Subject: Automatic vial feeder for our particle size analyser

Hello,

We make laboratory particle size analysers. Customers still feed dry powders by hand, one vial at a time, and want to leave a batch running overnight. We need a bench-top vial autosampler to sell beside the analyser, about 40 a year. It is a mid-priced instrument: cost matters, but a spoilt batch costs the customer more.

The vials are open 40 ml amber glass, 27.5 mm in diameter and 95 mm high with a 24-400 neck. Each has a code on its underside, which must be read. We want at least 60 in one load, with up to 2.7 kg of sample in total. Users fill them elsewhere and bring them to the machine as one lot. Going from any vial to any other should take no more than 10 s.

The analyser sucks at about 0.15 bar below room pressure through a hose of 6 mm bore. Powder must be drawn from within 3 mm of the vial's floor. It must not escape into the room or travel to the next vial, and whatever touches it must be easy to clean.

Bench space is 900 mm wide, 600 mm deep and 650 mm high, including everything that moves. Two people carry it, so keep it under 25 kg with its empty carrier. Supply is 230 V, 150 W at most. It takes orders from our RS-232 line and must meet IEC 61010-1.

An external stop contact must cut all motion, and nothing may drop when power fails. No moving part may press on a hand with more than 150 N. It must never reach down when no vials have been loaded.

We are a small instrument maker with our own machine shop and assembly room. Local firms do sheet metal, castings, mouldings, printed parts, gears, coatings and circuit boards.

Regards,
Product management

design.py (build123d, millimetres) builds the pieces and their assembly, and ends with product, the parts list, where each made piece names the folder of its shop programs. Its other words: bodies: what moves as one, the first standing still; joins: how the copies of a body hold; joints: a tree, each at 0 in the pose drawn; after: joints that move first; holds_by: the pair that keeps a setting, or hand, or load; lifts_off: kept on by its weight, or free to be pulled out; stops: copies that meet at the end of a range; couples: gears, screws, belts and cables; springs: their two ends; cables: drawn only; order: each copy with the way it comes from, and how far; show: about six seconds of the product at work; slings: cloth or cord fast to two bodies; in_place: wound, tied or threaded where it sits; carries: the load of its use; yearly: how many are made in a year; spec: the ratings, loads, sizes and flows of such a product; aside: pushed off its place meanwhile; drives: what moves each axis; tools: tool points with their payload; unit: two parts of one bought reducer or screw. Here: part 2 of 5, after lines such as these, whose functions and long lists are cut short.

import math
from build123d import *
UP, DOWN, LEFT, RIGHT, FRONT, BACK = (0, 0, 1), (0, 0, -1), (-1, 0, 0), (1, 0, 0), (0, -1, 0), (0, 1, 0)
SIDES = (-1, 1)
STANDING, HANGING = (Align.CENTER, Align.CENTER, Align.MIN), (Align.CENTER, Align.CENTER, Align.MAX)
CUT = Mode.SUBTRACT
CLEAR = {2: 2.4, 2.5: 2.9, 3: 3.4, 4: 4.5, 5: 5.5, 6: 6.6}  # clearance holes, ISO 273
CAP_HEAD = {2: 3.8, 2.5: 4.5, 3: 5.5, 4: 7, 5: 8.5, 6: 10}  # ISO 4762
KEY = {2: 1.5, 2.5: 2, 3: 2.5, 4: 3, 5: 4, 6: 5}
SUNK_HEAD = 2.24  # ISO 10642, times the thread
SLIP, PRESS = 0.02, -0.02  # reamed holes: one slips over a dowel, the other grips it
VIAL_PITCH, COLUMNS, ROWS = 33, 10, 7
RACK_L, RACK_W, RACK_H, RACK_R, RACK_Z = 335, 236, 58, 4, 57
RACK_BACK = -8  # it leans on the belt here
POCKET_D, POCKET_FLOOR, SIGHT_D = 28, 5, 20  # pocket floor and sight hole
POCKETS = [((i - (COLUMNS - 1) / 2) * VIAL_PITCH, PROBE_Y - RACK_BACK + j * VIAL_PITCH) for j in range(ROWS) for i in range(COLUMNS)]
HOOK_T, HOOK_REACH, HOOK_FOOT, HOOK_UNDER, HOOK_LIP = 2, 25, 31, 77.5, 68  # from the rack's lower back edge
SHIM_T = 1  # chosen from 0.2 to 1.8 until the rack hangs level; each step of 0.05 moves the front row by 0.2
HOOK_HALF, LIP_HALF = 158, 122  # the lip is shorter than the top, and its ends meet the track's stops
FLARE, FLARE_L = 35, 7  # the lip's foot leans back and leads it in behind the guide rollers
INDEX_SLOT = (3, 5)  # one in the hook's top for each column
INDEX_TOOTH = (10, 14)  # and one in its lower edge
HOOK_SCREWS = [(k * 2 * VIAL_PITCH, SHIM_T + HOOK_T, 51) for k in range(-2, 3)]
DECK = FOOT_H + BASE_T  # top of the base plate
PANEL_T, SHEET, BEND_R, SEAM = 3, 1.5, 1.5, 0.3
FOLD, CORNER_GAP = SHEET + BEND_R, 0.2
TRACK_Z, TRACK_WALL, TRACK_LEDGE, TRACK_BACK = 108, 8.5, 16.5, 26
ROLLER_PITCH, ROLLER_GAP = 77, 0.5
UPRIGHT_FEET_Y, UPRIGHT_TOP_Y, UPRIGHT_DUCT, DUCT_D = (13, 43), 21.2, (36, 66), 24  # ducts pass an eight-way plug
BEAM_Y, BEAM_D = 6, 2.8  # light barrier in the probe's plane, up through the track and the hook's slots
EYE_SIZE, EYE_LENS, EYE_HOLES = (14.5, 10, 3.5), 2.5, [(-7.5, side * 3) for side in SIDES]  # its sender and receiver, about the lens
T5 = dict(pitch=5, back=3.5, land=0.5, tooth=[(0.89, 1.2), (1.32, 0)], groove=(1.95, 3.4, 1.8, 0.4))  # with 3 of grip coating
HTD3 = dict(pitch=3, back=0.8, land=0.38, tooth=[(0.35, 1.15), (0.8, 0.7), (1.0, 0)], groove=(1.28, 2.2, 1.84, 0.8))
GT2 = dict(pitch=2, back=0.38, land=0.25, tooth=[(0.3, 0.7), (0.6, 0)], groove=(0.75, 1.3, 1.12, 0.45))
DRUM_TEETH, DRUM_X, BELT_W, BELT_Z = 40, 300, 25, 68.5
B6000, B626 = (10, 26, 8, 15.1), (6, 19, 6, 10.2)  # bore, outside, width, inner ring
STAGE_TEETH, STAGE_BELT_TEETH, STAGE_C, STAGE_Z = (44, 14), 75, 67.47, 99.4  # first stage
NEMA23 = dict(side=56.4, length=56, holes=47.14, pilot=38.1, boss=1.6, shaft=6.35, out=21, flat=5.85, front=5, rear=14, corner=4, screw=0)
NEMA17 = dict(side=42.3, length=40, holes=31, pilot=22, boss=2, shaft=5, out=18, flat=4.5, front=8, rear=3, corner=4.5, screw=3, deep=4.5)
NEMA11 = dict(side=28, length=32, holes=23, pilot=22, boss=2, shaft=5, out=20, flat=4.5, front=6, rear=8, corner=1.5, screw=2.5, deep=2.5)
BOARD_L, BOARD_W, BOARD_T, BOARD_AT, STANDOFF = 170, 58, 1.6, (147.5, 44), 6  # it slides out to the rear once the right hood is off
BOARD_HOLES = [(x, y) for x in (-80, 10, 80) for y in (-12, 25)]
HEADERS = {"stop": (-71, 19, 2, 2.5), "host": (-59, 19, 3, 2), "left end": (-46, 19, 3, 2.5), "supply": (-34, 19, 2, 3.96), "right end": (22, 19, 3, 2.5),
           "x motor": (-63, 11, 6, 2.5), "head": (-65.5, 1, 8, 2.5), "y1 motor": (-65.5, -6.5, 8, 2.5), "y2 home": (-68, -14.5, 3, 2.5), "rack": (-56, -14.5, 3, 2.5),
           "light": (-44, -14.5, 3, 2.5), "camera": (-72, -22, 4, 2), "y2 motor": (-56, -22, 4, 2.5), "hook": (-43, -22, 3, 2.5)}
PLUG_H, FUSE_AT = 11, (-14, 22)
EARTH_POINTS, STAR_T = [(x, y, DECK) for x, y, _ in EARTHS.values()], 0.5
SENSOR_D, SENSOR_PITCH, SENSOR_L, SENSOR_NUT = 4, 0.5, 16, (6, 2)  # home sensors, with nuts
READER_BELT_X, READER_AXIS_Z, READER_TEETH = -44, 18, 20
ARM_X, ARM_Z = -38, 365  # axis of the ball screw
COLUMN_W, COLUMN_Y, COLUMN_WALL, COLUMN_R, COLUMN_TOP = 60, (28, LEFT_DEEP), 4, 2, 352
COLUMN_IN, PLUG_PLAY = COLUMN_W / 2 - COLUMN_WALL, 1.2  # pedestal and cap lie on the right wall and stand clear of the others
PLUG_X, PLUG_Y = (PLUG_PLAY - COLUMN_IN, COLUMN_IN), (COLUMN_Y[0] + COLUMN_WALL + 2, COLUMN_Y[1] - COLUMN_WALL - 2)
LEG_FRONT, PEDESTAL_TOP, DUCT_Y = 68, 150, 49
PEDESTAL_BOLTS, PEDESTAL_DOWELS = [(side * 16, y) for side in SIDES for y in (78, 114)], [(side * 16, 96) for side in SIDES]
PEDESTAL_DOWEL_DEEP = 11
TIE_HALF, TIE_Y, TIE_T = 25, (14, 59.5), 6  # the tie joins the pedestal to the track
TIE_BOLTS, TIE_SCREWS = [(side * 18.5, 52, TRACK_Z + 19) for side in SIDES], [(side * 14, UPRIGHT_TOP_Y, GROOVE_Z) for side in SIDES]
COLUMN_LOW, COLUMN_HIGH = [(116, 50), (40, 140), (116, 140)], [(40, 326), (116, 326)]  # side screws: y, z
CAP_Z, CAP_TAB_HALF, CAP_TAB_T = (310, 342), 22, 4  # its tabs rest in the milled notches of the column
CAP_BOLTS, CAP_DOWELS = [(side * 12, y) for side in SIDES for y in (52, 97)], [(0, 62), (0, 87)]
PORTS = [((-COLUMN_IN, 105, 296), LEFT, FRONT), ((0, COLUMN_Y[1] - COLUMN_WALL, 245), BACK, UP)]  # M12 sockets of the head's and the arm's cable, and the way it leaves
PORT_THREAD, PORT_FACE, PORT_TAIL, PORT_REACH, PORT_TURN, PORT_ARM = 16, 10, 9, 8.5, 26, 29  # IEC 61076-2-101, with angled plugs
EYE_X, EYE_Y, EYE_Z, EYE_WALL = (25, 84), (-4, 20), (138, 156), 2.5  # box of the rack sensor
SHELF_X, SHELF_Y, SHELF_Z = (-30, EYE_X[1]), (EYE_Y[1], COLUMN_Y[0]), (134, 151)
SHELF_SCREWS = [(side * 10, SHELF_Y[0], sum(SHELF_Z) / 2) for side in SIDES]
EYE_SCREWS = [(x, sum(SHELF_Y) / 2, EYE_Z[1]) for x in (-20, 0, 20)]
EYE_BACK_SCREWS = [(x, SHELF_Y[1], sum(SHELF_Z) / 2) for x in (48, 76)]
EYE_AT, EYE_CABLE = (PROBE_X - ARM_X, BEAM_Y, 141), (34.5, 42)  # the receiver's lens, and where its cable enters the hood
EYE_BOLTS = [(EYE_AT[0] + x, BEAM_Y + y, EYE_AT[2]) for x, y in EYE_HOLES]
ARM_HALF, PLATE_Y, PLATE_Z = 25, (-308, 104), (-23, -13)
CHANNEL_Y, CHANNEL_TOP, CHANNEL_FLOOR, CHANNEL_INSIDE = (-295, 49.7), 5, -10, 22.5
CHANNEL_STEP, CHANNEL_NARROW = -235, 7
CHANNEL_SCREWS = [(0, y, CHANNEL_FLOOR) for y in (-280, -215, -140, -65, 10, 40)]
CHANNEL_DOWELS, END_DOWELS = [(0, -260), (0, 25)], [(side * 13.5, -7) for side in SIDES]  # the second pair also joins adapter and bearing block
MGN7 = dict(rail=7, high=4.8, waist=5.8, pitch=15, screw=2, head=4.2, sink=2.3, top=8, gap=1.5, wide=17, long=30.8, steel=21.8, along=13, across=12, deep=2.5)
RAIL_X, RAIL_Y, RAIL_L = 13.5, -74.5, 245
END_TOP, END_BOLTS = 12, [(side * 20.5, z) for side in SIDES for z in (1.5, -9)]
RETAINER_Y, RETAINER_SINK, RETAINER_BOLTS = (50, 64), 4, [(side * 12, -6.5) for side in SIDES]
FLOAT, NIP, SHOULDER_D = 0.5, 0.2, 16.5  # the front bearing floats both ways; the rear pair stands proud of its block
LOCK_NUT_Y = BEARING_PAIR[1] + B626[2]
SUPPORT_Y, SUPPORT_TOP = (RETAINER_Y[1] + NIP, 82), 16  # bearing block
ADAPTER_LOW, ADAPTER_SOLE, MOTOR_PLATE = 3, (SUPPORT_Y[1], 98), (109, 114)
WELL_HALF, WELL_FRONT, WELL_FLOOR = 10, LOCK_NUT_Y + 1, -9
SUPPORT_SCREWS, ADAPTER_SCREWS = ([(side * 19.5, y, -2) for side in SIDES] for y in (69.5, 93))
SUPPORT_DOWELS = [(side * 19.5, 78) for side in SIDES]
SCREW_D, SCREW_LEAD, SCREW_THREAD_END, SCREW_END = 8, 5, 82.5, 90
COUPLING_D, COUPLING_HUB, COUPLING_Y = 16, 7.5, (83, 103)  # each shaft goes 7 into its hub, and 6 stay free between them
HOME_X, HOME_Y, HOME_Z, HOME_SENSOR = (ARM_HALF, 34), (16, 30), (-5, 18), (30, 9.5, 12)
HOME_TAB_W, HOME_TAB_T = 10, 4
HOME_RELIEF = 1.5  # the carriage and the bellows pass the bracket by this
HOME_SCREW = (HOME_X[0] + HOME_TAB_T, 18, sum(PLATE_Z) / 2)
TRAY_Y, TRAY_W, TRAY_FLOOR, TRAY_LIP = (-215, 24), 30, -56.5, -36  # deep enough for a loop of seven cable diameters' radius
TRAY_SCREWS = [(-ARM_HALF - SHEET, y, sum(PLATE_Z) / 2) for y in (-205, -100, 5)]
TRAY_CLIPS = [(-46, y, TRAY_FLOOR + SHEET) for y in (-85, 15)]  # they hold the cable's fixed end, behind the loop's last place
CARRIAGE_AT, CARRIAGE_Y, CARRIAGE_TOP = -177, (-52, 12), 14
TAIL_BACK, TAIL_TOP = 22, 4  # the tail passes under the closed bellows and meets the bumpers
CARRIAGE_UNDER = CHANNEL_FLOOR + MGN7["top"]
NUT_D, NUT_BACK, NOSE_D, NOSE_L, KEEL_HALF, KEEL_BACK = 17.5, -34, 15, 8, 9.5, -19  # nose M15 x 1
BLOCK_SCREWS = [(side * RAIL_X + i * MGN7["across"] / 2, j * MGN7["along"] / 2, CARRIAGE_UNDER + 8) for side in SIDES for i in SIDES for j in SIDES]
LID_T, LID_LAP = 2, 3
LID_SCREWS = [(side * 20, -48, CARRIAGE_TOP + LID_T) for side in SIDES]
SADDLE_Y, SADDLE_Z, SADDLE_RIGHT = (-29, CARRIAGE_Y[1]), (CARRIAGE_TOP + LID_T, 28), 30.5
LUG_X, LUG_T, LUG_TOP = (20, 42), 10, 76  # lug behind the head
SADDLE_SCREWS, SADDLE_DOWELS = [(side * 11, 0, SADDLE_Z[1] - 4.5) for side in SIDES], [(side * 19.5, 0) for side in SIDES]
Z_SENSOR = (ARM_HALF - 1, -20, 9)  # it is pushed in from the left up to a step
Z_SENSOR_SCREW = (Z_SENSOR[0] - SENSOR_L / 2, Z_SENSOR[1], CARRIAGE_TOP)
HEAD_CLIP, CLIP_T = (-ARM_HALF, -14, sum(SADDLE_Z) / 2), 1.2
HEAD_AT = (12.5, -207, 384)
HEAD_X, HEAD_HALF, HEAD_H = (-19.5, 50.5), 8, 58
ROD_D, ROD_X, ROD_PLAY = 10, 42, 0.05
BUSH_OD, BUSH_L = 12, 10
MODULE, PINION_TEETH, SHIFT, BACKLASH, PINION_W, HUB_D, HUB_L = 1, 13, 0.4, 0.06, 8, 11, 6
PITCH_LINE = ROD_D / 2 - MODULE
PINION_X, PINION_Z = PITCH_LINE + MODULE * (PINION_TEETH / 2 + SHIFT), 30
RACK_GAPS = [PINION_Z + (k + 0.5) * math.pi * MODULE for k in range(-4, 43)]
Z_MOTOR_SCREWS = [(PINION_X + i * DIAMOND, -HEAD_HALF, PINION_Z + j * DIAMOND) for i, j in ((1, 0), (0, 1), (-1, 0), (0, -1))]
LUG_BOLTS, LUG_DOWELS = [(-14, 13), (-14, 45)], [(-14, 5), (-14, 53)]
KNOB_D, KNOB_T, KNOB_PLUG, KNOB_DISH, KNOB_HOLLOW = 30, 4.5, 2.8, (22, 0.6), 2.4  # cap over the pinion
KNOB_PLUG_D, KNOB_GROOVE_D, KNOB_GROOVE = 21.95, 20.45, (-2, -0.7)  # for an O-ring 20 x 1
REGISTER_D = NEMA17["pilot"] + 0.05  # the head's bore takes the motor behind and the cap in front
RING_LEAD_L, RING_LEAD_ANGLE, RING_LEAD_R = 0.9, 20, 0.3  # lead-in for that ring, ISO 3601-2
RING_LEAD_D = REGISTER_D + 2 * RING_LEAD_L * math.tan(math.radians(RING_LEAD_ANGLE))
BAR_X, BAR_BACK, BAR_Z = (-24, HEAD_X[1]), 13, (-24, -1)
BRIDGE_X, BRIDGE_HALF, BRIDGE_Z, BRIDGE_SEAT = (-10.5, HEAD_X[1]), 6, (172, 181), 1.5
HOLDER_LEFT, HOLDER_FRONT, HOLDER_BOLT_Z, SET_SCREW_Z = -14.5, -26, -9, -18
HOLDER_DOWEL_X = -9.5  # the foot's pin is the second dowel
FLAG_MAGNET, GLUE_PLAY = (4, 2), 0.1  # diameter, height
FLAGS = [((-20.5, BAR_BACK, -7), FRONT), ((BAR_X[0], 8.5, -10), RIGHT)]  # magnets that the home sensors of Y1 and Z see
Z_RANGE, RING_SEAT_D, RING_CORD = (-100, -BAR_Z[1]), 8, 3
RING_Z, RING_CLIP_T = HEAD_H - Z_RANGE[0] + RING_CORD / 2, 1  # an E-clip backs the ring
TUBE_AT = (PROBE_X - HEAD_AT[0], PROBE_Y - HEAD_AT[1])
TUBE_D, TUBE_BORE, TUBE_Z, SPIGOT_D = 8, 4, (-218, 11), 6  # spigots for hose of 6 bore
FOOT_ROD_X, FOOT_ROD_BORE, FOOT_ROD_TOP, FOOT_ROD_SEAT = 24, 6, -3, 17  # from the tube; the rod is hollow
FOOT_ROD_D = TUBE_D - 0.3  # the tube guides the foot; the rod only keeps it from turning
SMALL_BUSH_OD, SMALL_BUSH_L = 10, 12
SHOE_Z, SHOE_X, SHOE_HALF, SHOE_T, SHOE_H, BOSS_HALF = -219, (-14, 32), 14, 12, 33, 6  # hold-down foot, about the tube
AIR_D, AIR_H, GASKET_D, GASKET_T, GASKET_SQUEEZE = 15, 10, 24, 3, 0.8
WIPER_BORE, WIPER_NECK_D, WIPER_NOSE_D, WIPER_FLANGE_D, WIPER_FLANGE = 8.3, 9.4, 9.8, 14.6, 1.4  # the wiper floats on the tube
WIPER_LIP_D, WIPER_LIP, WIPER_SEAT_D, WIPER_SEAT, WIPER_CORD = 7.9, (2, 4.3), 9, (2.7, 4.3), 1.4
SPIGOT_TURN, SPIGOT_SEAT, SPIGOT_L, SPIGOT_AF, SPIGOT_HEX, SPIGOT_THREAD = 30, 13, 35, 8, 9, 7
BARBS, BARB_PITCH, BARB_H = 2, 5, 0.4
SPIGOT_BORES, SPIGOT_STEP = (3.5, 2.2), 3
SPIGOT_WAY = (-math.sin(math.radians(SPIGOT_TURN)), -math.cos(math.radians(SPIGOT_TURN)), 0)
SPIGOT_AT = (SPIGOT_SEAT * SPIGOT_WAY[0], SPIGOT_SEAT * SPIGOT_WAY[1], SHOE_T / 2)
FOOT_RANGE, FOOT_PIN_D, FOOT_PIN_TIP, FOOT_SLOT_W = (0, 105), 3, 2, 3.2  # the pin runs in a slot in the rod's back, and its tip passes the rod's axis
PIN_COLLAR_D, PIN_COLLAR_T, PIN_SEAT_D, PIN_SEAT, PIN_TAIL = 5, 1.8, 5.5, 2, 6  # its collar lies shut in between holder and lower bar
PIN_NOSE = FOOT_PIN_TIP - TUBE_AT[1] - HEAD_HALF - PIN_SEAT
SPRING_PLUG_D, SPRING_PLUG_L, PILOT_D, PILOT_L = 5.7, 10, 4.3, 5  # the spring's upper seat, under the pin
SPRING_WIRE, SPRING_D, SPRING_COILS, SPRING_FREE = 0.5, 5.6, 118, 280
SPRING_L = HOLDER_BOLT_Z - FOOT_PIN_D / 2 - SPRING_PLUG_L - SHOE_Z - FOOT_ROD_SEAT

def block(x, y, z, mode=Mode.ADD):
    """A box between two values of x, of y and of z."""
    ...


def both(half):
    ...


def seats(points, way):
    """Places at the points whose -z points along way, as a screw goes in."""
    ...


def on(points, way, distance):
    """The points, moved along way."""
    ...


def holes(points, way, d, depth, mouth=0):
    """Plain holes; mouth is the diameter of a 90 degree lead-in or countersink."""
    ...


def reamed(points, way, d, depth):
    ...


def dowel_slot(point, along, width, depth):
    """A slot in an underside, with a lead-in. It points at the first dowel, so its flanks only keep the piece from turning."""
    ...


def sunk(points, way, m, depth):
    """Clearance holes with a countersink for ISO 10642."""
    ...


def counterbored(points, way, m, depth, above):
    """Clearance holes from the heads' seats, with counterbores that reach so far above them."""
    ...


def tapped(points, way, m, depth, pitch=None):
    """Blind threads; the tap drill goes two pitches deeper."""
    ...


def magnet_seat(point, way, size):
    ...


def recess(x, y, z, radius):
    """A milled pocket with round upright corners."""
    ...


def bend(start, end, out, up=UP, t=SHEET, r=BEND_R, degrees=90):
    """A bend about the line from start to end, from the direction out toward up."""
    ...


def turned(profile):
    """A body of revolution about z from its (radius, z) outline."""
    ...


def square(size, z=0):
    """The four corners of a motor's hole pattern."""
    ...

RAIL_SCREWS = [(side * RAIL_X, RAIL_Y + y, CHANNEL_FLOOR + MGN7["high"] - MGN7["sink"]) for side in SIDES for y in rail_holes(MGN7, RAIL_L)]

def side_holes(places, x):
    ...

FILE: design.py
def make_column():
    depth = COLUMN_Y[1] - COLUMN_Y[0]
    with BuildPart() as column:
        with BuildSketch(Plane.XY.offset(DECK)):
            with Locations((0, sum(COLUMN_Y) / 2)):
                RectangleRounded(COLUMN_W, depth, COLUMN_R)
                Rectangle(COLUMN_W - 2 * COLUMN_WALL, depth - 2 * COLUMN_WALL, mode=CUT)
        extrude(amount=COLUMN_TOP - DECK)
        block(both(COLUMN_W), (0, LEG_FRONT), (0, TRACK_Z + SEAM), CUT)  # the belt and the board pass here
        with BuildSketch(Plane.XZ):  # the arm lies between the side walls
            with Locations((0, CAP_Z[1] - CAP_TAB_T)):
                RectangleRounded(COLUMN_W - 2 * COLUMN_WALL - 0.4, depth, 3, align=(Align.CENTER, Align.MIN))
        extrude(amount=-COLUMN_Y[1], mode=CUT)
        sunk(side_holes(COLUMN_LOW + COLUMN_HIGH, COLUMN_W / 2), LEFT, 4, COLUMN_WALL)
        holes(side_holes(COLUMN_LOW + COLUMN_HIGH, -COLUMN_W / 2), RIGHT, 5, COLUMN_WALL)  # set screws take up the tube's tolerance
        holes([(x, COLUMN_Y[0], z) for x, _, z in SHELF_SCREWS], BACK, 4, COLUMN_WALL)
        for at, out, _ in PORTS:
            holes([at], out, PORT_THREAD + 0.5, COLUMN_WALL)
    return column.part


def make_pedestal():
    with BuildPart() as pedestal:
        block(PLUG_X, (LEG_FRONT, PLUG_Y[1]), (DECK, TRACK_Z))
        block(PLUG_X, PLUG_Y, (TRACK_Z, PEDESTAL_TOP))
        fillet(pedestal.edges().filter_by(Axis.X).filter_by_position(Axis.Z, TRACK_Z, TRACK_Z).sort_by(Axis.Y)[1], 8)
        chamfer(pedestal.faces().sort_by(Axis.Z)[-1].edges(), 1)
        holes([(0, DUCT_Y, PEDESTAL_TOP)], DOWN, DUCT_D, PEDESTAL_TOP - TRACK_Z)
        counterbored(TIE_BOLTS, DOWN, 5, TIE_BOLTS[0][2] - TRACK_Z, PEDESTAL_TOP - TIE_BOLTS[0][2])
        tapped([(x, y, DECK) for x, y in PEDESTAL_BOLTS], UP, 6, 16)
        reamed([(*PEDESTAL_DOWELS[0], DECK)], UP, 5 + SLIP, PEDESTAL_DOWEL_DEEP + 1)
        dowel_slot((*PEDESTAL_DOWELS[1], DECK), RIGHT, 5 + SLIP, PEDESTAL_DOWEL_DEEP)
        tapped(side_holes(COLUMN_LOW, COLUMN_IN), LEFT, 4, 9.5)
    return pedestal.part


def make_column_tie():
    with BuildPart() as tie:
        with BuildSketch(Plane.XY.offset(TRACK_Z)):
            with Locations((0, sum(TIE_Y) / 2)):
                RectangleRounded(2 * TIE_HALF, TIE_Y[1] - TIE_Y[0], 3)
            with Locations((0, DUCT_Y + DUCT_D / 2)):
                SlotCenterToCenter(DUCT_D, DUCT_D, rotation=90, mode=CUT)  # the arm's cables come down here
        extrude(amount=-TIE_T)
        holes([(x, y, TRACK_Z) for x, y, _ in TIE_BOLTS], DOWN, 5, TIE_T)
        holes([(x, y, TRACK_Z) for x, y, _ in TIE_SCREWS], DOWN, 4, TIE_T)
    return tie.part


def make_column_cap():
    with BuildPart() as cap:
        block(PLUG_X, PLUG_Y, CAP_Z)
        chamfer(cap.faces().sort_by(Axis.Z)[0].edges(), 1)
        block(both(CAP_TAB_HALF), COLUMN_Y, (CAP_Z[1] - CAP_TAB_T, CAP_Z[1]))
        counterbored([(x, y, sum(CAP_Z) / 2) for x, y in CAP_BOLTS], UP, 6, (CAP_Z[1] - CAP_Z[0]) / 2, (CAP_Z[1] - CAP_Z[0]) / 2)
        reamed([(x, y, CAP_Z[1]) for x, y in CAP_DOWELS], DOWN, 5 + SLIP, 10)
        tapped(side_holes(COLUMN_HIGH, COLUMN_IN), LEFT, 4, 9.5)
    return cap.part


def make_sensor_shelf():
    thick = SHELF_Y[1] - SHELF_Y[0]
    with BuildPart() as shelf:  # it backs the sensor box over its whole length
        block(SHELF_X, SHELF_Y, SHELF_Z)
        sunk(SHELF_SCREWS, BACK, 4, thick)
        tapped([(x, y, SHELF_Z[1]) for x, y, _ in EYE_SCREWS], DOWN, 3, 6)
        holes(EYE_BACK_SCREWS, FRONT, CLEAR[3], thick)
        for y, way in zip(SHELF_Y, (BACK, FRONT)):  # passes the sensor's plug; its mouths are eased for the cable
            holes([(EYE_CABLE[0], y, sum(SHELF_Z) / 2)], way, 10, thick, 12)
    return shelf.part


def make_sensor_box():
    pad = EYE_AT[2] + EYE_SIZE[2]
    with BuildPart() as box:
        block(EYE_X, EYE_Y, EYE_Z)
        fillet(box.edges().filter_by(Axis.Z).group_by(Axis.Y)[0], 2)
        recess((EYE_X[0] + EYE_WALL, EYE_X[1] - EYE_WALL), (EYE_Y[0] + EYE_WALL, SHELF_Y[1]), (EYE_Z[0], EYE_Z[1] - EYE_WALL), 2)
        block(SHELF_X, SHELF_Y, (SHELF_Z[1], EYE_Z[1]))
        block((EYE_BOLTS[0][0] - 4, EYE_AT[0] + EYE_LENS), (BEAM_Y - 6, BEAM_Y + 6), (pad, EYE_Z[1]))
        for x, _, _ in EYE_BACK_SCREWS:
            block((x - 4, x + 4), (BEAM_Y + 5.5, EYE_Y[1]), EYE_Z)
        holes(on(EYE_BOLTS, UP, EYE_SIZE[2]), UP, 1.7, 7)
        holes([(x, EYE_Y[1], z) for x, _, z in EYE_BACK_SCREWS], FRONT, 2.3, EYE_Y[1] - BEAM_Y - 5.5)
        sunk(EYE_SCREWS, DOWN, 3, EYE_Z[1] - SHELF_Z[1])
    return box.part


# ---- Arm

def make_arm_plate():
    thick, top = PLATE_Z[1] - PLATE_Z[0], PLATE_Z[1]
    with BuildPart() as plate:
        block(both(ARM_HALF), PLATE_Y, PLATE_Z)
        holes([(x, y, top) for x, y, _ in CHANNEL_SCREWS], DOWN, 3, thick)
        holes([(x, y, top) for x, y, _ in SUPPORT_SCREWS + ADAPTER_SCREWS], DOWN, 4, thick)
        holes([(x, y, top) for x, y in CAP_BOLTS], DOWN, 6, thick)
        reamed([(x, y, top) for x, y in SUPPORT_DOWELS + CHANNEL_DOWELS], DOWN, 4 + PRESS, thick)
        reamed([(x, y, PLATE_Z[0]) for x, y in CAP_DOWELS], UP, 5 + PRESS, thick)
        tapped([(ARM_HALF, *HOME_SCREW[1:])], LEFT, 4, 10.5)
        tapped(on(TRAY_SCREWS, RIGHT, SHEET), RIGHT, 3, 7.5)
    return plate.part


def make_arm_channel():
    floor, beyond = CHANNEL_FLOOR - PLATE_Z[1], (CHANNEL_STEP, CHANNEL_Y[1] + 10)
    with BuildPart() as channel:
        block(both(ARM_HALF), CHANNEL_Y, (PLATE_Z[1], CHANNEL_TOP))
        recess(both(CHANNEL_INSIDE), beyond, (CHANNEL_FLOOR + 1, CHANNEL_TOP), 3)
        recess(both(RAIL_X + MGN7["rail"] / 2), beyond, (CHANNEL_FLOOR, CHANNEL_TOP), 3)  # its edges align the rails
        block(both(CHANNEL_NARROW), CHANNEL_Y, (CHANNEL_FLOOR, CHANNEL_TOP), CUT)
        sunk(CHANNEL_SCREWS, DOWN, 3, floor)
        holes([(x, y, CHANNEL_FLOOR) for x, y, _ in RAIL_SCREWS], DOWN, 2, floor)
        tapped([(x, CHANNEL_Y[0], z) for x, z in END_BOLTS], BACK, 3, 7.5)
        reamed([(*CHANNEL_DOWELS[0], PLATE_Z[1])], UP, 4 + SLIP, floor)
        dowel_slot((*CHANNEL_DOWELS[1], PLATE_Z[1]), BACK, 4 + SLIP, floor)
        reamed([(x, CHANNEL_Y[0], z) for x, z in END_DOWELS], BACK, 3 + PRESS, 7.5)
    return channel.part


def make_end_block():
    thick = CHANNEL_Y[0] - PLATE_Y[0]
    with BuildPart() as end:
        block(both(ARM_HALF), (PLATE_Y[0], CHANNEL_Y[0]), (PLATE_Z[1], END_TOP))
        chamfer(end.edges().filter_by(Axis.Y).group_by(Axis.Z)[-1], 1)
        holes([(0, PLATE_Y[0], 0)], BACK, 9, thick)
        reamed([(0, CHANNEL_Y[0], 0)], FRONT, B626[1], B626[2] + 2 * FLOAT)  # bearing 626
        counterbored([(x, PLATE_Y[0] + 3.5, z) for x, z in END_BOLTS], BACK, 3, thick - 3.5, 3.5)
        reamed([(x, CHANNEL_Y[0], z) for x, z in END_DOWELS], FRONT, 3 + SLIP, 7.5)
    return end.part


def make_bearing_retainer():
    thick = RETAINER_Y[1] - RETAINER_Y[0]
    with BuildPart() as retainer:  # holds the outer rings of the screw's fixed bearings
        block(both(ARM_HALF), RETAINER_Y, (PLATE_Z[1], CHANNEL_TOP))
        with BuildSketch(Plane.XZ.offset(-RETAINER_Y[1])):
            with Locations((0, CHANNEL_TOP)):
                SlotCenterToCenter(2 * CHANNEL_TOP, SHOULDER_D, rotation=90)
        extrude(amount=thick, mode=CUT)
        counterbored([(x, RETAINER_Y[0] + RETAINER_SINK, z) for x, z in RETAINER_BOLTS], BACK, 3, thick - RETAINER_SINK, RETAINER_SINK)
    return retainer.part


def make_bearing_block():
    front, back = SUPPORT_Y
    with BuildPart() as support:
        block(both(ARM_HALF), SUPPORT_Y, (PLATE_Z[1], SUPPORT_TOP))
        recess(both(WELL_HALF), (WELL_FRONT, MOTOR_PLATE[0]), (WELL_FLOOR, SUPPORT_TOP), 4.5)
        reamed([(0, front, 0)], BACK, B626[1], LOCK_NUT_Y - front)  # two bearings 626
        holes([(0, front, 0)], BACK, SHOULDER_D, back - front)
        tapped([(x, front, z) for x, z in RETAINER_BOLTS], BACK, 3, 7)
        counterbored(SUPPORT_SCREWS, DOWN, 4, SUPPORT_SCREWS[0][2] - PLATE_Z[1], SUPPORT_TOP - SUPPORT_SCREWS[0][2])
        reamed([(x, y, PLATE_Z[1]) for x, y in SUPPORT_DOWELS], UP, 4 + SLIP, 8)
        reamed([(x, back, z) for x, z in END_DOWELS], FRONT, 3 + PRESS, 7)
    return support.part


def make_motor_adapter():
    flange = NEMA17["side"] / 2
    with BuildPart() as adapter:  # it slides off to the rear with the motor and the coupling
        block(both(flange), MOTOR_PLATE, both(flange))
        chamfer(adapter.edges().filter_by(Axis.Y), 2)
        block(both(ARM_HALF), ADAPTER_SOLE, (PLATE_Z[1], ADAPTER_LOW))
        block(both(flange), (ADAPTER_SOLE[1], MOTOR_PLATE[0]), (PLATE_Z[1] + 1.5, ADAPTER_LOW))
        recess(both(WELL_HALF), (WELL_FRONT, MOTOR_PLATE[0]), (WELL_FLOOR, ADAPTER_LOW), 4.5)
        holes([(0, MOTOR_PLATE[1], 0)], FRONT, NEMA17["pilot"] + 0.05, NEMA17["boss"] + 0.5)  # NEMA 17
        holes([(0, MOTOR_PLATE[1], 0)], FRONT, COUPLING_D + 1, MOTOR_PLATE[1] - MOTOR_PLATE[0] + 3)
        holes([(x, MOTOR_PLATE[1], z) for x, z, _ in square(NEMA17["holes"])], FRONT, CLEAR[3], MOTOR_PLATE[1] - MOTOR_PLATE[0])
        counterbored(ADAPTER_SCREWS, DOWN, 4, ADAPTER_SCREWS[0][2] - PLATE_Z[1], ADAPTER_LOW - ADAPTER_SCREWS[0][2])
        reamed([(x, ADAPTER_SOLE[0], z) for x, z in END_DOWELS], BACK, 3 + SLIP, 7.5)  # they hold the motor in line with the screw
    return adapter.part


def make_home_bracket():
    with BuildPart() as bracket:
        block(HOME_X, HOME_Y, HOME_Z)
        with BuildSketch(Plane.YZ.offset(HOME_X[0])) as tab:
            with Locations((HOME_Y[0], HOME_Z[0])):
                Rectangle(HOME_Y[1] - HOME_Y[0], HOME_Z[1] - HOME_Z[0], align=Align.MIN)
            with Locations((HOME_SCREW[1], (HOME_SCREW[2] + HOME_Z[0]) / 2)):
                SlotCenterToCenter(HOME_Z[0] - HOME_SCREW[2], HOME_TAB_W, rotation=90)
            fillet(tab.vertices().filter_by_position(Axis.X, HOME_Y[0], HOME_Y[1] - 1).filter_by_position(Axis.Y, HOME_Z[0], 0), 4.5)
        extrude(amount=HOME_TAB_T)
        block((HOME_X[0], HOME_X[0] + HOME_RELIEF), (0, HOME_Y[1]), (PLATE_Z[1], HOME_Z[1]), CUT)
        holes([HOME_SCREW], LEFT, CLEAR[4], HOME_TAB_T)
        holes([(HOME_SENSOR[0], HOME_Y[0], HOME_SENSOR[2])], BACK, SENSOR_D, HOME_Y[1] - HOME_Y[0])
    return bracket.part


def make_cable_tray():
    wall, lip, knee = -ARM_HALF, -ARM_HALF - TRAY_W, TRAY_FLOOR + FOLD
    with BuildPart() as tray:
        block((lip + FOLD, wall - FOLD), TRAY_Y, (TRAY_FLOOR, TRAY_FLOOR + SHEET))
        bend((wall - FOLD, TRAY_Y[0], knee), (wall - FOLD, TRAY_Y[1], knee), RIGHT, DOWN)
        bend((lip + FOLD, TRAY_Y[0], knee), (lip + FOLD, TRAY_Y[1], knee), LEFT, DOWN)
        block((wall - SHEET, wall), TRAY_Y, (knee, PLATE_Z[1]))
        block((lip, lip + SHEET), TRAY_Y, (knee, TRAY_LIP))
        holes(TRAY_SCREWS, RIGHT, CLEAR[3], SHEET)
        holes(TRAY_CLIPS, DOWN, CLEAR[4], SHEET)
    return tray.part


def make_carriage():
    tunnel = SCREW_D / 2 + 0.5
    with BuildPart() as carriage:
        block(both(ARM_HALF), CARRIAGE_Y, (CHANNEL_TOP + 0.5, CARRIAGE_TOP))
        block(both(CHANNEL_INSIDE - 0.5), CARRIAGE_Y, (CARRIAGE_UNDER, CARRIAGE_TOP))
        block(both(CHANNEL_INSIDE - 0.5), (CARRIAGE_Y[1], TAIL_BACK), (CARRIAGE_UNDER, TAIL_TOP))
        block(both(KEEL_HALF), (NUT_BACK, KEEL_BACK), (-KEEL_HALF, CARRIAGE_UNDER))
        recess(both(KEEL_HALF + 3), (CARRIAGE_Y[0] - 10, NUT_BACK), (CARRIAGE_UNDER, NUT_D / 2 + 0.5), 3)  # hood over the ball nut
        recess(both(tunnel), (KEEL_BACK, TAIL_BACK + 10), (CARRIAGE_UNDER, tunnel), 3)
        tapped([(0, NUT_BACK, 0)], BACK, NOSE_D, NOSE_L + 1.5, pitch=1)
        holes([(0, NUT_BACK, 0)], BACK, 2 * tunnel, KEEL_BACK - NUT_BACK + 4)
        counterbored(BLOCK_SCREWS, DOWN, 2, 8, CARRIAGE_TOP - BLOCK_SCREWS[0][2])
        tapped([(x, y, CARRIAGE_TOP) for x, y, _ in SADDLE_SCREWS], DOWN, 4, 12)
        tapped(on(LID_SCREWS, DOWN, LID_T), DOWN, 2.5, 7)
        reamed([(x, y, CARRIAGE_TOP) for x, y in SADDLE_DOWELS], DOWN, 3 + PRESS, 7.5)
        holes([Z_SENSOR], LEFT, SENSOR_D + 0.2, Z_SENSOR[0] + ARM_HALF)
        holes([Z_SENSOR], RIGHT, 3, ARM_HALF - Z_SENSOR[0])  # a pin pushes the sensor out through this
        holes([Z_SENSOR_SCREW], DOWN, 3, CARRIAGE_TOP - Z_SENSOR[2])
    return carriage.part


def make_carriage_lid():
    with BuildPart() as lid:
        with BuildSketch():
            with Locations((0, (sum(CARRIAGE_Y) - LID_LAP) / 2)):
                RectangleRounded(2 * ARM_HALF, CARRIAGE_Y[1] - CARRIAGE_Y[0] + LID_LAP, 1)
        extrude(amount=LID_T)
        holes([(x, y, 0) for x, y, _ in SADDLE_SCREWS], UP, CLEAR[4], LID_T)
        holes([(x, y, 0) for x, y in SADDLE_DOWELS], UP, 3.4, LID_T)
        sunk([(x, y, LID_T) for x, y, _ in LID_SCREWS], DOWN, 2.5, LID_T)
    return lid.part


HEAD_ON_CARRIAGE = (HEAD_AT[0] - ARM_X, HEAD_AT[1] - CARRIAGE_AT, HEAD_AT[2] - ARM_Z)
LUG_Y = (HEAD_ON_CARRIAGE[1] + HEAD_HALF, HEAD_ON_CARRIAGE[1] + HEAD_HALF + LUG_T)
LUG_SCREWS, LUG_PINS = ([(HEAD_ON_CARRIAGE[0] + x, LUG_Y[1], HEAD_ON_CARRIAGE[2] + z) for x, z in places] for places in (LUG_BOLTS, LUG_DOWELS))


def make_saddle():
    under = HEAD_ON_CARRIAGE[2]
    with BuildPart() as saddle:
        block(both(ARM_HALF), SADDLE_Y, SADDLE_Z)
        block((ARM_HALF, SADDLE_RIGHT), SADDLE_Y, (under, SADDLE_Z[1]))
        block(LUG_X, LUG_Y, (under, LUG_TOP))
        with BuildSketch(Plane.XZ.offset(-LUG_Y[1])):  # the lug reaches round the motor's corner
            with Locations((HEAD_ON_CARRIAGE[0] + PINION_X, under + PINION_Z)):
                RectangleRounded(NEMA17["side"] + 2, NEMA17["side"] + 2, 6.5, rotation=45)
        extrude(amount=LUG_T, mode=CUT)
        holes(LUG_SCREWS, FRONT, CLEAR[5], LUG_T)
        reamed(on(LUG_PINS, FRONT, LUG_T), BACK, 4 + SLIP, LUG_T)
        counterbored(SADDLE_SCREWS, DOWN, 4, SADDLE_SCREWS[0][2] - SADDLE_Z[0], SADDLE_Z[1] - SADDLE_SCREWS[0][2])
        reamed([(x, y, SADDLE_Z[0]) for x, y in SADDLE_DOWELS], UP, 3 + SLIP, 6)
        tapped([HEAD_CLIP], RIGHT, 4, 9)
    return saddle.part


# ---- Head and probe

def make_head():
    with BuildPart() as head:
        block(HEAD_X, both(HEAD_HALF), (0, HEAD_H))
        chamfer(head.edges().filter_by(Axis.Z).group_by(Axis.X)[-1], 1)
        for z, way in ((0, UP), (HEAD_H, DOWN)):
            reamed([(0, 0, z), (ROD_X, 0, z)], way, BUSH_OD, HEAD_H / 2)
        holes([(PINION_X, HEAD_HALF, PINION_Z)], FRONT, REGISTER_D, 2 * HEAD_HALF)  # NEMA 17
        with Locations(*seats([(PINION_X, -HEAD_HALF, PINION_Z)], BACK)):  # the cap's ring goes in here
            Cone(REGISTER_D / 2, RING_LEAD_D / 2, RING_LEAD_L, align=HANGING, mode=CUT)
        fillet(head.faces().filter_by(GeomType.CONE).sort_by(Axis.Y)[0].edges().filter_by(GeomType.CIRCLE), RING_LEAD_R)
        sunk(Z_MOTOR_SCREWS, BACK, 3, 2 * HEAD_HALF)
        tapped([(x, HEAD_HALF, z) for x, z in LUG_BOLTS], FRONT, 5, 11.5)
        reamed([(x, HEAD_HALF, z) for x, z in LUG_DOWELS], FRONT, 4 + PRESS, 7.5)
    return head.part


def make_pinion_cap():
    plug, seat, r, dish = KNOB_PLUG_D / 2, KNOB_GROOVE_D / 2, KNOB_D / 2, KNOB_T - KNOB_DISH[1]
    with BuildPart() as cap:
        turned([(0, dish), (KNOB_DISH[0] / 2, dish), (KNOB_DISH[0] / 2, KNOB_T), (r - 1, KNOB_T), (r, KNOB_T - 1), (r, 0), (plug, 0), (plug, KNOB_GROOVE[1]), (seat, KNOB_GROOVE[1]),
                (seat, KNOB_GROOVE[0]), (plug, KNOB_GROOVE[0]), (plug, 0.3 - KNOB_PLUG), (plug - 0.3, -KNOB_PLUG), (HUB_D / 2 + 2, -KNOB_PLUG), (HUB_D / 2 + 2, KNOB_HOLLOW), (0, KNOB_HOLLOW)])
    return cap.part

def make_pinion():
    pitch_r, pressure = MODULE * PINION_TEETH / 2, math.radians(20)
    base_r, tip_r, root_r = pitch_r * math.cos(pressure), pitch_r + MODULE * (1 + SHIFT), pitch_r - MODULE * (1.25 - SHIFT)
    thick = MODULE * (math.pi / 2 + 2 * SHIFT * math.tan(pressure)) - BACKLASH

    def flank(r, side):
        a = math.acos(min(1, base_r / r))
        turn = side * (thick / (2 * pitch_r) + math.tan(pressure) - pressure - math.tan(a) + a)
        return r * math.cos(turn), r * math.sin(turn)

    radii = [base_r + (tip_r - base_r) * k / 4 for k in range(5)]
    with BuildSketch() as tooth:
        with BuildLine():
            for side in SIDES:
                Spline(*[flank(r, side) for r in radii])
            ThreePointArc(flank(tip_r, -1), (tip_r, 0), flank(tip_r, 1))
            Polyline(flank(base_r, 1), flank(root_r - 0.5, 1), flank(root_r - 0.5, -1), flank(base_r, -1))
        make_face()
    with BuildPart() as pinion:
        with BuildSketch():
            Circle(root_r)
            with PolarLocations(0, PINION_TEETH):
                add(tooth.sketch)
        extrude(amount=PINION_W)
        Cylinder(HUB_D / 2, PINION_W + HUB_L, align=STANDING)
        holes([(0, 0, 0)], UP, NEMA17["shaft"] + SLIP, PINION_W + HUB_L, NEMA17["shaft"] + 0.6)
        holes([(HUB_D / 2, 0, PINION_W + HUB_L / 2)], LEFT, 3, HUB_D / 2 - 1)
    return pinion.part


def guide_rod():
    r, low, high = (ROD_D - ROD_PLAY) / 2, BAR_Z[0], BRIDGE_Z[0] + BRIDGE_SEAT
    turned([(0, low), (r - 0.5, low), (r, low + 0.5), (r, high - 0.5), (r - 0.5, high), (0, high)])
    tapped([(0, 0, high)], DOWN, 4, 10)
    holes([(0, -ROD_D / 2, HOLDER_BOLT_Z)], BACK, 4, ROD_D)


def make_round_rack():
    slope, wide = math.tan(math.radians(20)), math.pi * MODULE / 4
    with BuildPart() as rack:
        guide_rod()
        with BuildSketch(Plane.XZ):
            with Locations(*[(PITCH_LINE, z) for z in RACK_GAPS]):
                Polygon((-1.25 * MODULE, 1.25 * MODULE * slope - wide), (MODULE, -wide - MODULE * slope), (MODULE, wide + MODULE * slope), (-1.25 * MODULE, wide - 1.25 * MODULE * slope), align=None)
        extrude(amount=ROD_D, both=True, mode=CUT)
    return rack.part


def make_guide_rod():
    with BuildPart() as rod:
        guide_rod()
        with Locations((0, 0, RING_Z + RING_CLIP_T / 2 - 0.05)):  # seat of the buffer ring and its clip, DIN 6799 8
            Cylinder(ROD_D / 2, RING_CORD + RING_CLIP_T + 0.1, mode=CUT)
            Cylinder(RING_SEAT_D / 2, RING_CORD + RING_CLIP_T + 0.1)
    return rod.part


def make_bridge():
    with BuildPart() as bridge:
        block(BRIDGE_X, both(BRIDGE_HALF), BRIDGE_Z)
        chamfer(bridge.edges().filter_by(Axis.Z), 1)
        holes([(x, 0, BRIDGE_Z[0]) for x in (0, ROD_X)], UP, ROD_D + 0.1, BRIDGE_SEAT)
        counterbored([(x, 0, BRIDGE_Z[1] - 4) for x in (0, ROD_X)], DOWN, 4, BRIDGE_Z[1] - BRIDGE_Z[0] - 4, 4)
    return bridge.part


def make_lower_bar():
    with BuildPart() as bar:
        block(BAR_X, (-HEAD_HALF, BAR_BACK), BAR_Z)
        chamfer(bar.edges().filter_by(Axis.Z).group_by(Axis.X)[-1], 1)
        reamed([(x, 0, BAR_Z[1]) for x in (0, ROD_X)], DOWN, ROD_D, BAR_Z[1] - BAR_Z[0])
        holes([(x, -HEAD_HALF, HOLDER_BOLT_Z) for x in (0, ROD_X)], BACK, CLEAR[4], HEAD_HALF)
        reamed([(x, -HEAD_HALF, HOLDER_BOLT_Z) for x in (HOLDER_DOWEL_X, TUBE_AT[0] + FOOT_ROD_X)], BACK, 3 + SLIP, 8)
        for point, way in FLAGS:
            magnet_seat(point, way, FLAG_MAGNET)
    return bar.part


def make_probe_holder():
    rod = (TUBE_AT[0] + FOOT_ROD_X, TUBE_AT[1])
    with BuildPart() as holder:
        block((HOLDER_LEFT, HEAD_X[1]), (HOLDER_FRONT, -HEAD_HALF), BAR_Z)
        chamfer(holder.edges().filter_by(Axis.Z).group_by(Axis.Y)[0], 3)
        reamed([(*TUBE_AT, BAR_Z[0])], UP, TUBE_D, BAR_Z[1] - BAR_Z[0])
        reamed([(*rod, BAR_Z[0])], UP, SMALL_BUSH_OD, SMALL_BUSH_L)
        holes([(*rod, BAR_Z[1])], DOWN, TUBE_D + 0.4, BAR_Z[1] - BAR_Z[0])
        holes([(rod[0], -HEAD_HALF, HOLDER_BOLT_Z)], FRONT, PIN_SEAT_D, PIN_SEAT)
        holes([(rod[0], -HEAD_HALF - PIN_SEAT, HOLDER_BOLT_Z)], FRONT, FOOT_PIN_D + SLIP, PIN_NOSE - FOOT_PIN_TIP)
        reamed([(HOLDER_DOWEL_X, -HEAD_HALF, HOLDER_BOLT_Z)], FRONT, 3 + PRESS, 7.5)
        counterbored([(x, HOLDER_FRONT + 4, HOLDER_BOLT_Z) for x in (0, ROD_X)], BACK, 4, -HOLDER_FRONT - HEAD_HALF - 4, 4)
        holes([(HOLDER_LEFT, TUBE_AT[1], SET_SCREW_Z)], RIGHT, 4, TUBE_AT[0] - HOLDER_LEFT)
    return holder.part


def make_suction_tube():
    r, s, (low, high) = (TUBE_D - ROD_PLAY) / 2, SPIGOT_D / 2, TUBE_Z
    with BuildPart() as tube:
        turned([(TUBE_BORE / 2, low), (r - 1, low), (r, low + 1), (r, BAR_Z[1]), (s, BAR_Z[1]), (s, high - 5), (s + 0.4, high - 3), (s - 0.2, high), (TUBE_BORE / 2, high)])
    return tube.part


def make_foot_rod():
    r, seat, bore = FOOT_ROD_D / 2, (TUBE_D - ROD_PLAY) / 2, FOOT_ROD_BORE / 2
    low, shoulder, high = FOOT_ROD_SEAT, SHOE_H, FOOT_ROD_TOP - SHOE_Z
    with BuildPart() as rod:
        turned([(bore, low), (seat - 0.3, low), (seat, low + 0.3), (seat, shoulder), (r, shoulder), (r, high - 0.3), (r - 0.3, high), (bore, high)])
        with BuildSketch(Plane.XZ):  # the slot's ends are the foot's stops
            with Locations((0, HOLDER_BOLT_Z - SHOE_Z - FOOT_RANGE[1] / 2)):
                SlotOverall(FOOT_RANGE[1] + FOOT_PIN_D, FOOT_SLOT_W, rotation=90)
        extrude(amount=-TUBE_D, mode=CUT)
    return rod.part


def make_foot_spring():
    return make_ring(SPRING_D - 2 * SPRING_WIRE, SPRING_D, SPRING_L)


def make_spring_plug():
    r, pilot = SPRING_PLUG_D / 2, PILOT_D / 2
    with BuildPart() as plug:  # while the pin goes in, a wire through the rod's slot holds it down
        turned([(0, -PILOT_L), (pilot - 0.5, -PILOT_L), (pilot, 0.5 - PILOT_L), (pilot, 0), (r, 0), (r, SPRING_PLUG_L - 0.3), (r - 0.3, SPRING_PLUG_L), (0, SPRING_PLUG_L)])
    return plug.part


def make_foot_pin():
    r, collar, tail = (FOOT_PIN_D - SLIP) / 2, PIN_COLLAR_D / 2, PIN_SEAT + PIN_TAIL
    with BuildPart() as pin:  # it slips in by hand, up to its collar
        turned([(0, -PIN_NOSE), (r - 0.3, -PIN_NOSE), (r, 0.3 - PIN_NOSE), (r, 0), (collar, 0), (collar, PIN_COLLAR_T), (r, PIN_COLLAR_T), (r, tail - 0.3), (r - 0.3, tail), (0, tail)])
    return pin.part


def make_wiper_sleeve():
    lip, seat, nose, neck, bore, flange = (d / 2 for d in (WIPER_LIP_D, WIPER_SEAT_D, WIPER_NOSE_D, WIPER_NECK_D, WIPER_BORE, WIPER_FLANGE_D))
    edge, under = WIPER_LIP[0], AIR_H - WIPER_FLANGE
    with BuildPart() as sleeve:  # its bevelled lip strips the tube over the vial; with the spigot out it drops free for washing
        turned([(lip, edge), (nose - 0.5, edge), (nose, edge + 0.5), (nose, WIPER_SEAT[0]), (seat, WIPER_SEAT[0]), (seat, WIPER_SEAT[1]), (neck, WIPER_SEAT[1]), (neck, under),
                (flange, under), (flange, AIR_H), (bore, AIR_H), (bore, WIPER_LIP[1] + 0.6), (lip, WIPER_LIP[1])])
    return sleeve.part


def make_foot():
    with BuildPart() as foot:
        block(SHOE_X, both(SHOE_HALF), (0, SHOE_T))
        with BuildSketch(Plane.XY.offset(SHOE_T)):
            with Locations((FOOT_ROD_X / 2, 0)):
                SlotCenterToCenter(FOOT_ROD_X, 2 * BOSS_HALF)
        extrude(amount=SHOE_H - SHOE_T)
        reamed([(0, 0, SHOE_H)], DOWN, SMALL_BUSH_OD, SHOE_H)
        holes([(0, 0, 0)], UP, AIR_D, AIR_H)  # air passes round the wiper into the vial
        holes([SPIGOT_AT], SPIGOT_WAY, SPIGOT_AF + 1.5, SPIGOT_HEX)
        holes([SPIGOT_AT], -Vector(SPIGOT_WAY), 5, SPIGOT_SEAT - 2)
        reamed([(FOOT_ROD_X, 0, SHOE_H)], DOWN, TUBE_D, SHOE_H - FOOT_ROD_SEAT)
    return foot.part


def make_gasket():
    with BuildPart() as gasket:  # soft closed-cell foam, squeezed on the vial's rim by the foot's spring and weight
        Cylinder(GASKET_D / 2, GASKET_T, align=HANGING)
        holes([(0, 0, 0)], DOWN, AIR_D, GASKET_T)
    return gasket.part


def make_air_spigot():
    s = SPIGOT_D / 2
    barbs = [point for k in range(BARBS, 0, -1) for point in ((s, SPIGOT_L - k * BARB_PITCH), (s + BARB_H, SPIGOT_L - k * BARB_PITCH + 1))]
    with BuildPart() as spigot:  # its stud also holds the wiper sleeve in
        with BuildSketch():
            RegularPolygon(SPIGOT_AF / 2, 6, major_radius=False)
        extrude(amount=SPIGOT_HEX)
        turned([(0, -SPIGOT_THREAD), (1.95, -SPIGOT_THREAD), (2.5, 0.55 - SPIGOT_THREAD), (2.5, -1.5), (1.95, -1.5), (1.95, 0), (s, 0),  # stud M5
                *barbs, (s - 0.2, SPIGOT_L), (0, SPIGOT_L)])
        holes([(0, 0, SPIGOT_L)], DOWN, SPIGOT_BORES[0], SPIGOT_L - SPIGOT_STEP)
        holes([(0, 0, SPIGOT_L)], DOWN, SPIGOT_BORES[1], SPIGOT_L + SPIGOT_THREAD)
    return spigot.part


# ---- Rack

def make_vial_rack():
    with BuildPart() as rack:
        with BuildSketch():
            RectangleRounded(RACK_L, RACK_W, RACK_R, align=(Align.CENTER, Align.MAX))
        extrude(amount=RACK_H)
        holes([(x, y, RACK_H) for x, y in POCKETS], DOWN, POCKET_D, RACK_H - POCKET_FLOOR)
        holes([(x, y, 0) for x, y in POCKETS], UP, SIGHT_D, POCKET_FLOOR)  # the reader sees the code on the vial's bottom
        tapped(on(HOOK_SCREWS, FRONT, SHIM_T + HOOK_T), FRONT, 4, 11.5)
    return rack.part


def make_hook_shim():
    with BuildPart() as shim:
        block(both(HOOK_HALF), (0, SHIM_T), (HOOK_FOOT, RACK_H))
        holes(on(HOOK_SCREWS, FRONT, HOOK_T), FRONT, CLEAR[4], SHIM_T)
    return shim.part


def make_rack_hook():
    ends, lip, knee = both(HOOK_HALF), both(LIP_HALF), HOOK_UNDER - HOOK_T
    near, far, heel = SHIM_T + 2 * HOOK_T, HOOK_REACH - HOOK_T, HOOK_REACH + 2 * HOOK_T
    with BuildPart() as hook:
        block(ends, (SHIM_T, SHIM_T + HOOK_T), (HOOK_FOOT, knee))
        with BuildSketch(Plane.XZ.offset(-SHIM_T)):  # gaps between the teeth
            with Locations((0, HOOK_FOOT)):
                with GridLocations(VIAL_PITCH, 1, COLUMNS + 1, 1):
                    RectangleRounded(VIAL_PITCH - INDEX_TOOTH[0], 2 * INDEX_TOOTH[1], 2)
        extrude(amount=-HOOK_T, mode=CUT)
        fillet(hook.edges().filter_by(Axis.Y).group_by(Axis.Z)[0], 2)
        bend((ends[0], near, knee), (ends[1], near, knee), FRONT, UP, HOOK_T, HOOK_T)
        block(ends, (near, far), (HOOK_UNDER, HOOK_UNDER + HOOK_T))
        bend((lip[0], far, knee), (lip[1], far, knee), BACK, UP, HOOK_T, HOOK_T)
        block(lip, (HOOK_REACH, HOOK_REACH + HOOK_T), (HOOK_LIP, knee))
        bend((lip[0], heel, HOOK_LIP), (lip[1], heel, HOOK_LIP), FRONT, DOWN, HOOK_T, HOOK_T, FLARE)
        with Locations(Location((0, heel, HOOK_LIP), (FLARE, 0, 0))):
            block(lip, (-2 * HOOK_T, -HOOK_T), (-FLARE_L, 0))
        with Locations(*[(x, BEAM_Y - RACK_BACK, HOOK_UNDER) for x, _ in POCKETS[:COLUMNS]]):
            Box(*INDEX_SLOT, HOOK_T, align=STANDING, mode=CUT)
        holes(HOOK_SCREWS, FRONT, CLEAR[4], HOOK_T)
    return hook.part


def make_controller_board():
    with BuildPart() as board:
        with BuildSketch():
            RectangleRounded(BOARD_L, BOARD_W, 2)
        extrude(amount=BOARD_T)
        holes([(x, y, 0) for x, y in BOARD_HOLES], UP, 3.2, BOARD_T)
        x, y, _, pitch = HEADERS["supply"]  # pins of the power header
        holes([(x + side * pitch / 2, y, 0) for side in SIDES], UP, 1.7, BOARD_T)
        holes([(*FUSE_AT, 0)], UP, 2.7, BOARD_T)  # peg of the fuse holder
    return board.part


# ---- Bought parts

def socket(key, top, depth):
    with BuildSketch(Plane.XY.offset(top)) as hexagon:
        RegularPolygon(key / 2, 6, major_radius=False)
    extrude(hexagon.sketch, amount=-depth, mode=CUT)


def shank(m, length):
    """The outline of a screw's point."""
    return [(0, -length), (0.39 * m, -length), (m / 2, 0.11 * m - length)]


def make_cap_screw(m, length):
    head = CAP_HEAD[m] / 2
    with BuildPart() as screw:
        turned(shank(m, length) + [(m / 2, 0), (head, 0), (head, 0.9 * m), (head - 0.1 * m, m), (0, m)])
        socket(KEY[m], m, 0.55 * m)
    return screw.part


def make_sunk_screw(m, length):
    head = SUNK_HEAD * m / 2
    with BuildPart() as screw:
        turned(shank(m, length) + [(m / 2, m / 2 - head), (head, 0), (0, 0)])
        socket(KEY[m] * 0.8, 0, 0.45 * m)
    return screw.part


def make_button_screw(m, length):
    with BuildPart() as screw:
        with BuildSketch(Plane.XZ):
            with BuildLine():
                Polyline((0.4 * m, 0.55 * m), (0, 0.55 * m), *shank(m, length), (m / 2, 0), (0.95 * m, 0), (0.95 * m, 0.08 * m))
                ThreePointArc((0.95 * m, 0.08 * m), (0.72 * m, 0.37 * m), (0.4 * m, 0.55 * m))
            make_face()
        revolve(axis=Axis.Z)
        socket(KEY[m] * 0.8, 0.55 * m, 0.35 * m)
    return screw.part


def make_set_screw(m, length):
    with BuildPart() as screw:
        turned(shank(m, length) + [(m / 2, 0), (0, 0)])
        socket(m / 2, 0, m / 2)
    return screw.part


def make_tapping_screw(d, length):
    with BuildPart() as screw:  # pan head
        turned([(0, -length), (0.1 * d, -length), (d / 2, 0.8 * d - length), (d / 2, 0), (0.95 * d, 0), (0.95 * d, 0.48 * d), (0.62 * d, 0.83 * d), (0, 0.83 * d)])
        block(both(0.48 * d), both(0.1 * d), (0.41 * d, d), CUT)
        block(both(0.1 * d), both(0.48 * d), (0.41 * d, d), CUT)
    return screw.part


def make_nut(m, across, height):
    with BuildPart() as nut:
        with BuildSketch():
            RegularPolygon(across / 2, 6, major_radius=False)
            Circle(m / 2, mode=CUT)
        extrude(amount=height)
    return nut.part


def make_nyloc_nut(m, across, thread, height):
    with BuildPart() as nut:
        add(make_nut(m, across, thread))
        turned([(m / 2, thread), (0.47 * across, thread), (0.47 * across, height - 0.5), (0.47 * across - 0.5, height), (m / 2, height)])
    return nut.part


def make_stud(m, length):
    with BuildPart() as stud:  # self-clinching; its head lies flush in the sheet
        turned([(0, 0), (m / 2, 0), (m / 2, length - 0.12 * m), (0.39 * m, length), (0, length)])
    return stud.part


def make_magnet(d, height):
    with BuildPart() as magnet:
        Cylinder(d / 2, height, align=STANDING)
        chamfer(magnet.edges().filter_by(GeomType.CIRCLE), 0.2)
    return magnet.part


def make_ring(bore, outside, height):
    with BuildPart() as ring:
        Cylinder(outside / 2, height, align=STANDING)
        Cylinder(bore / 2, height, align=STANDING, mode=CUT)
    return ring.part


def make_toothed_washer():
    with BuildPart() as washer:  # DIN 6797 A 4.3
        add(make_ring(4.3, 8, STAR_T))
        with PolarLocations(4, 8):
            Box(2, 1.2, STAR_T, align=STANDING, mode=CUT)
    return washer.part


def make_dowel(d, length):
    with BuildPart() as dowel:
        Cylinder(d / 2, length, align=STANDING)
        chamfer(dowel.edges().filter_by(GeomType.CIRCLE), d / 10)
    return dowel.part


def make_rubber_foot(d, height):
    with BuildPart() as foot:
        Cone(0.42 * d, d / 2, height, align=HANGING)
    return foot.part


def make_bush(bore, outside, length):
    with BuildPart() as bush:
        turned([(bore / 2, 0), (outside / 2 - 0.2, 0), (outside / 2, 0.6), (outside / 2, length - 0.6), (outside / 2 - 0.2, length), (bore / 2, length)])
    return bush.part


def make_inner_ring(size):
    return make_ring(size[0], size[3], size[2])


def make_outer_ring(size):
    return make_ring(size[3] + 0.2, size[1], size[2])


def make_e_clip():
    with BuildPart() as clip:  # DIN 6799 8
        with BuildSketch():
            Circle(8)
            Circle(4, mode=CUT)
            Rectangle(8, 6.6, align=(Align.MIN, Align.CENTER), mode=CUT)
        extrude(amount=1)
    return clip.part


def make_circlip():
    with BuildPart() as ring:  # DIN 472 26 x 1.2
        with BuildSketch():
            Circle(13.6)
            with Locations((0, -0.5)):
                Circle(11.3, mode=CUT)
            with Locations((-4.6, -10), (4.6, -10)):
                Circle(2.3)
                Circle(1, mode=CUT)
            Rectangle(5.3, 14, align=(Align.CENTER, Align.MAX), mode=CUT)
        extrude(amount=1.2)
    return ring.part


def make_o_ring(bore, cord):
    with BuildPart() as ring:
        Torus((bore + cord) / 2, cord / 2)
    return ring.part


def make_roller_stud(m, length, core, width):
    with BuildPart() as stud:
        turned(shank(m, length) + [(m / 2, 0), (core / 2, 0), (core / 2, ROLLER_GAP + width), (0, ROLLER_GAP + width)])
        socket(KEY[m], ROLLER_GAP + width, 2)
    return stud.part


def make_roller(d, core, width):
    with BuildPart() as roller:
        with Locations((0, 0, ROLLER_GAP)):
            Cylinder(d / 2, width, align=STANDING)
            chamfer(roller.edges().filter_by(GeomType.CIRCLE), 0.3)
            Cylinder(core / 2 + 0.05, width, align=STANDING, mode=CUT)
    return roller.part


def make_belt(form, width, teeth, n1, n2, centres):
    """An endless toothed belt round a pulley of n1 teeth at the origin and one of n2 teeth on +x."""
    pitch = form["pitch"]
    r1, r2 = n1 * pitch / (2 * math.pi), n2 * pitch / (2 * math.pi)
    lean = math.asin((r1 - r2) / centres)
    wrap, run = r1 * (math.pi / 2 + lean), centres * math.cos(lean)

    def point(s, h):  # s along the pitch line from the far side of the first pulley, h outside that line
        s %= teeth * pitch
        if s > teeth * pitch / 2:
            x, y = point(teeth * pitch - s, h)
            return x, -y
        if s < wrap:
            return -(r1 + h) * math.cos(s / r1), (r1 + h) * math.sin(s / r1)
        if s < wrap + run:
            return (r1 + h) * math.sin(lean) + (s - wrap) * math.cos(lean), (r1 + h) * math.cos(lean) - (s - wrap) * math.sin(lean)
        turn = (teeth * pitch / 2 - s) / r2
        return centres + (r2 + h) * math.cos(turn), (r2 + h) * math.sin(turn)

    tooth = [(-u, depth) for u, depth in form["tooth"][::-1]] + form["tooth"]
    first, second = point(wrap, form["back"]), point(wrap + run, form["back"])
    with BuildPart() as belt:
        with BuildSketch():
            with BuildLine():
                Line(first, second)
                ThreePointArc(second, (centres + r2 + form["back"], 0), (second[0], -second[1]))
                Line((second[0], -second[1]), (first[0], -first[1]))
                ThreePointArc((first[0], -first[1]), (-r1 - form["back"], 0), first)
            make_face()
            Polygon(*[point(-k * pitch - u, -form["land"] - depth) for k in range(teeth) for u, depth in tooth], align=None, mode=CUT)
        extrude(amount=width / 2, both=True)
    return belt.part


def make_pulley(form, teeth, bore, face, flange, flanges, hub=(0, 0), screw=0):
    """A toothed pulley about the middle of its face; the hub lies below, with a set screw toward +x."""
    depth, mouth, floor, radius = form["groove"]
    outside = teeth * form["pitch"] / (2 * math.pi) - form["land"] - 0.02
    with BuildSketch() as groove:
        Polygon((0.3, mouth / 2), (-depth, floor / 2), (-depth, -floor / 2), (0.3, -mouth / 2), align=None)
        fillet(groove.vertices().sort_by(Axis.X)[:2], radius)
    with BuildPart() as pulley:
        with BuildSketch():
            Circle(outside)
            with PolarLocations(outside, teeth):
                add(groove.sketch, mode=CUT)
        extrude(amount=face / 2, both=True)
        with Locations(*[(0, 0, side * (face + flange[1]) / 2) for side in flanges]):
            Cylinder(flange[0] / 2, flange[1])
        if screw:
            with Locations((0, 0, -face / 2 - flange[1])):
                Cylinder(hub[0] / 2, hub[1], align=HANGING)
            holes([(0, 0, -face / 2 - flange[1] - hub[1] / 2)], RIGHT, screw, hub[0])
        Cylinder(bore / 2, 4 * face, mode=CUT)
    return pulley.part


# teeth, bore, face, flange, its sides, hub, set screw
DRUM = dict(form=T5, teeth=DRUM_TEETH, bore=10, face=27, flange=(66, 1), flanges=[-1], hub=(40, 8), screw=5)
STAGE_WHEEL = dict(form=HTD3, teeth=STAGE_TEETH[0], bore=10, face=10.3, flange=(46, 1.2), flanges=[-1], hub=(28, 7.5), screw=5)
STAGE_PINION = dict(form=HTD3, teeth=STAGE_TEETH[1], bore=NEMA23["shaft"], face=10.3, flange=(18, 1.2), flanges=SIDES, hub=(18, 7), screw=3)
READER_PULLEY = dict(form=GT2, teeth=READER_TEETH, bore=NEMA11["shaft"], face=7, flange=(16, 1), flanges=SIDES, hub=(16, 7), screw=3)
READER_IDLER = dict(form=GT2, teeth=READER_TEETH, bore=8.1, face=7, flange=(16, 1), flanges=SIDES)


def hub_z(pulley):
    return -pulley["face"] / 2 - pulley["flange"][1] - pulley["hub"][1] / 2


def set_screw_place(pulley, flat, length):
    """Where a pulley's set screw sits when its tip bears on the shaft's flat."""
    return seats([(flat + length, 0, hub_z(pulley))], LEFT)[0]


def motor_body(size, top, length):
    """A length of a motor's square body; the large motor has room for its screws in the corners."""
    with BuildSketch(Plane.XY.offset(top)) as section:
        Rectangle(size["side"], size["side"])
        chamfer(section.vertices(), size["corner"])
        if not size["screw"] and top < 0:
            with Locations(*[corner[:2] for corner in square(size["side"])]):
                RectangleRounded(19, 19, 4.8, mode=CUT)
    extrude(section.sketch, amount=-length)


def make_motor_caps(size):
    with BuildPart() as caps:
        motor_body(size, 0, size["front"])
        motor_body(size, size["rear"] - size["length"], size["rear"])
        Cylinder(size["pilot"] / 2, size["boss"], align=STANDING)
        holes([(0, 0, size["boss"])], DOWN, size["shaft"] + 0.2, size["boss"] + size["front"] - 1)
        holes(square(size["holes"]), DOWN, size["screw"] or 5.1, size.get("deep", size["front"]))
    return caps.part


def make_motor_stator(size):
    with BuildPart() as stator:
        motor_body(size, -size["front"], size["length"] - size["front"] - size["rear"])
    return stator.part


def make_motor_shaft(size):
    r = size["shaft"] / 2
    with BuildPart() as shaft:
        turned([(0, 1.2 - size["front"]), (r, 1.2 - size["front"]), (r, size["out"] - 0.3), (r - 0.3, size["out"]), (0, size["out"])])
        block((size["flat"] - r, r), both(r), (size["boss"] + 1, size["out"]), CUT)
    return shaft.part
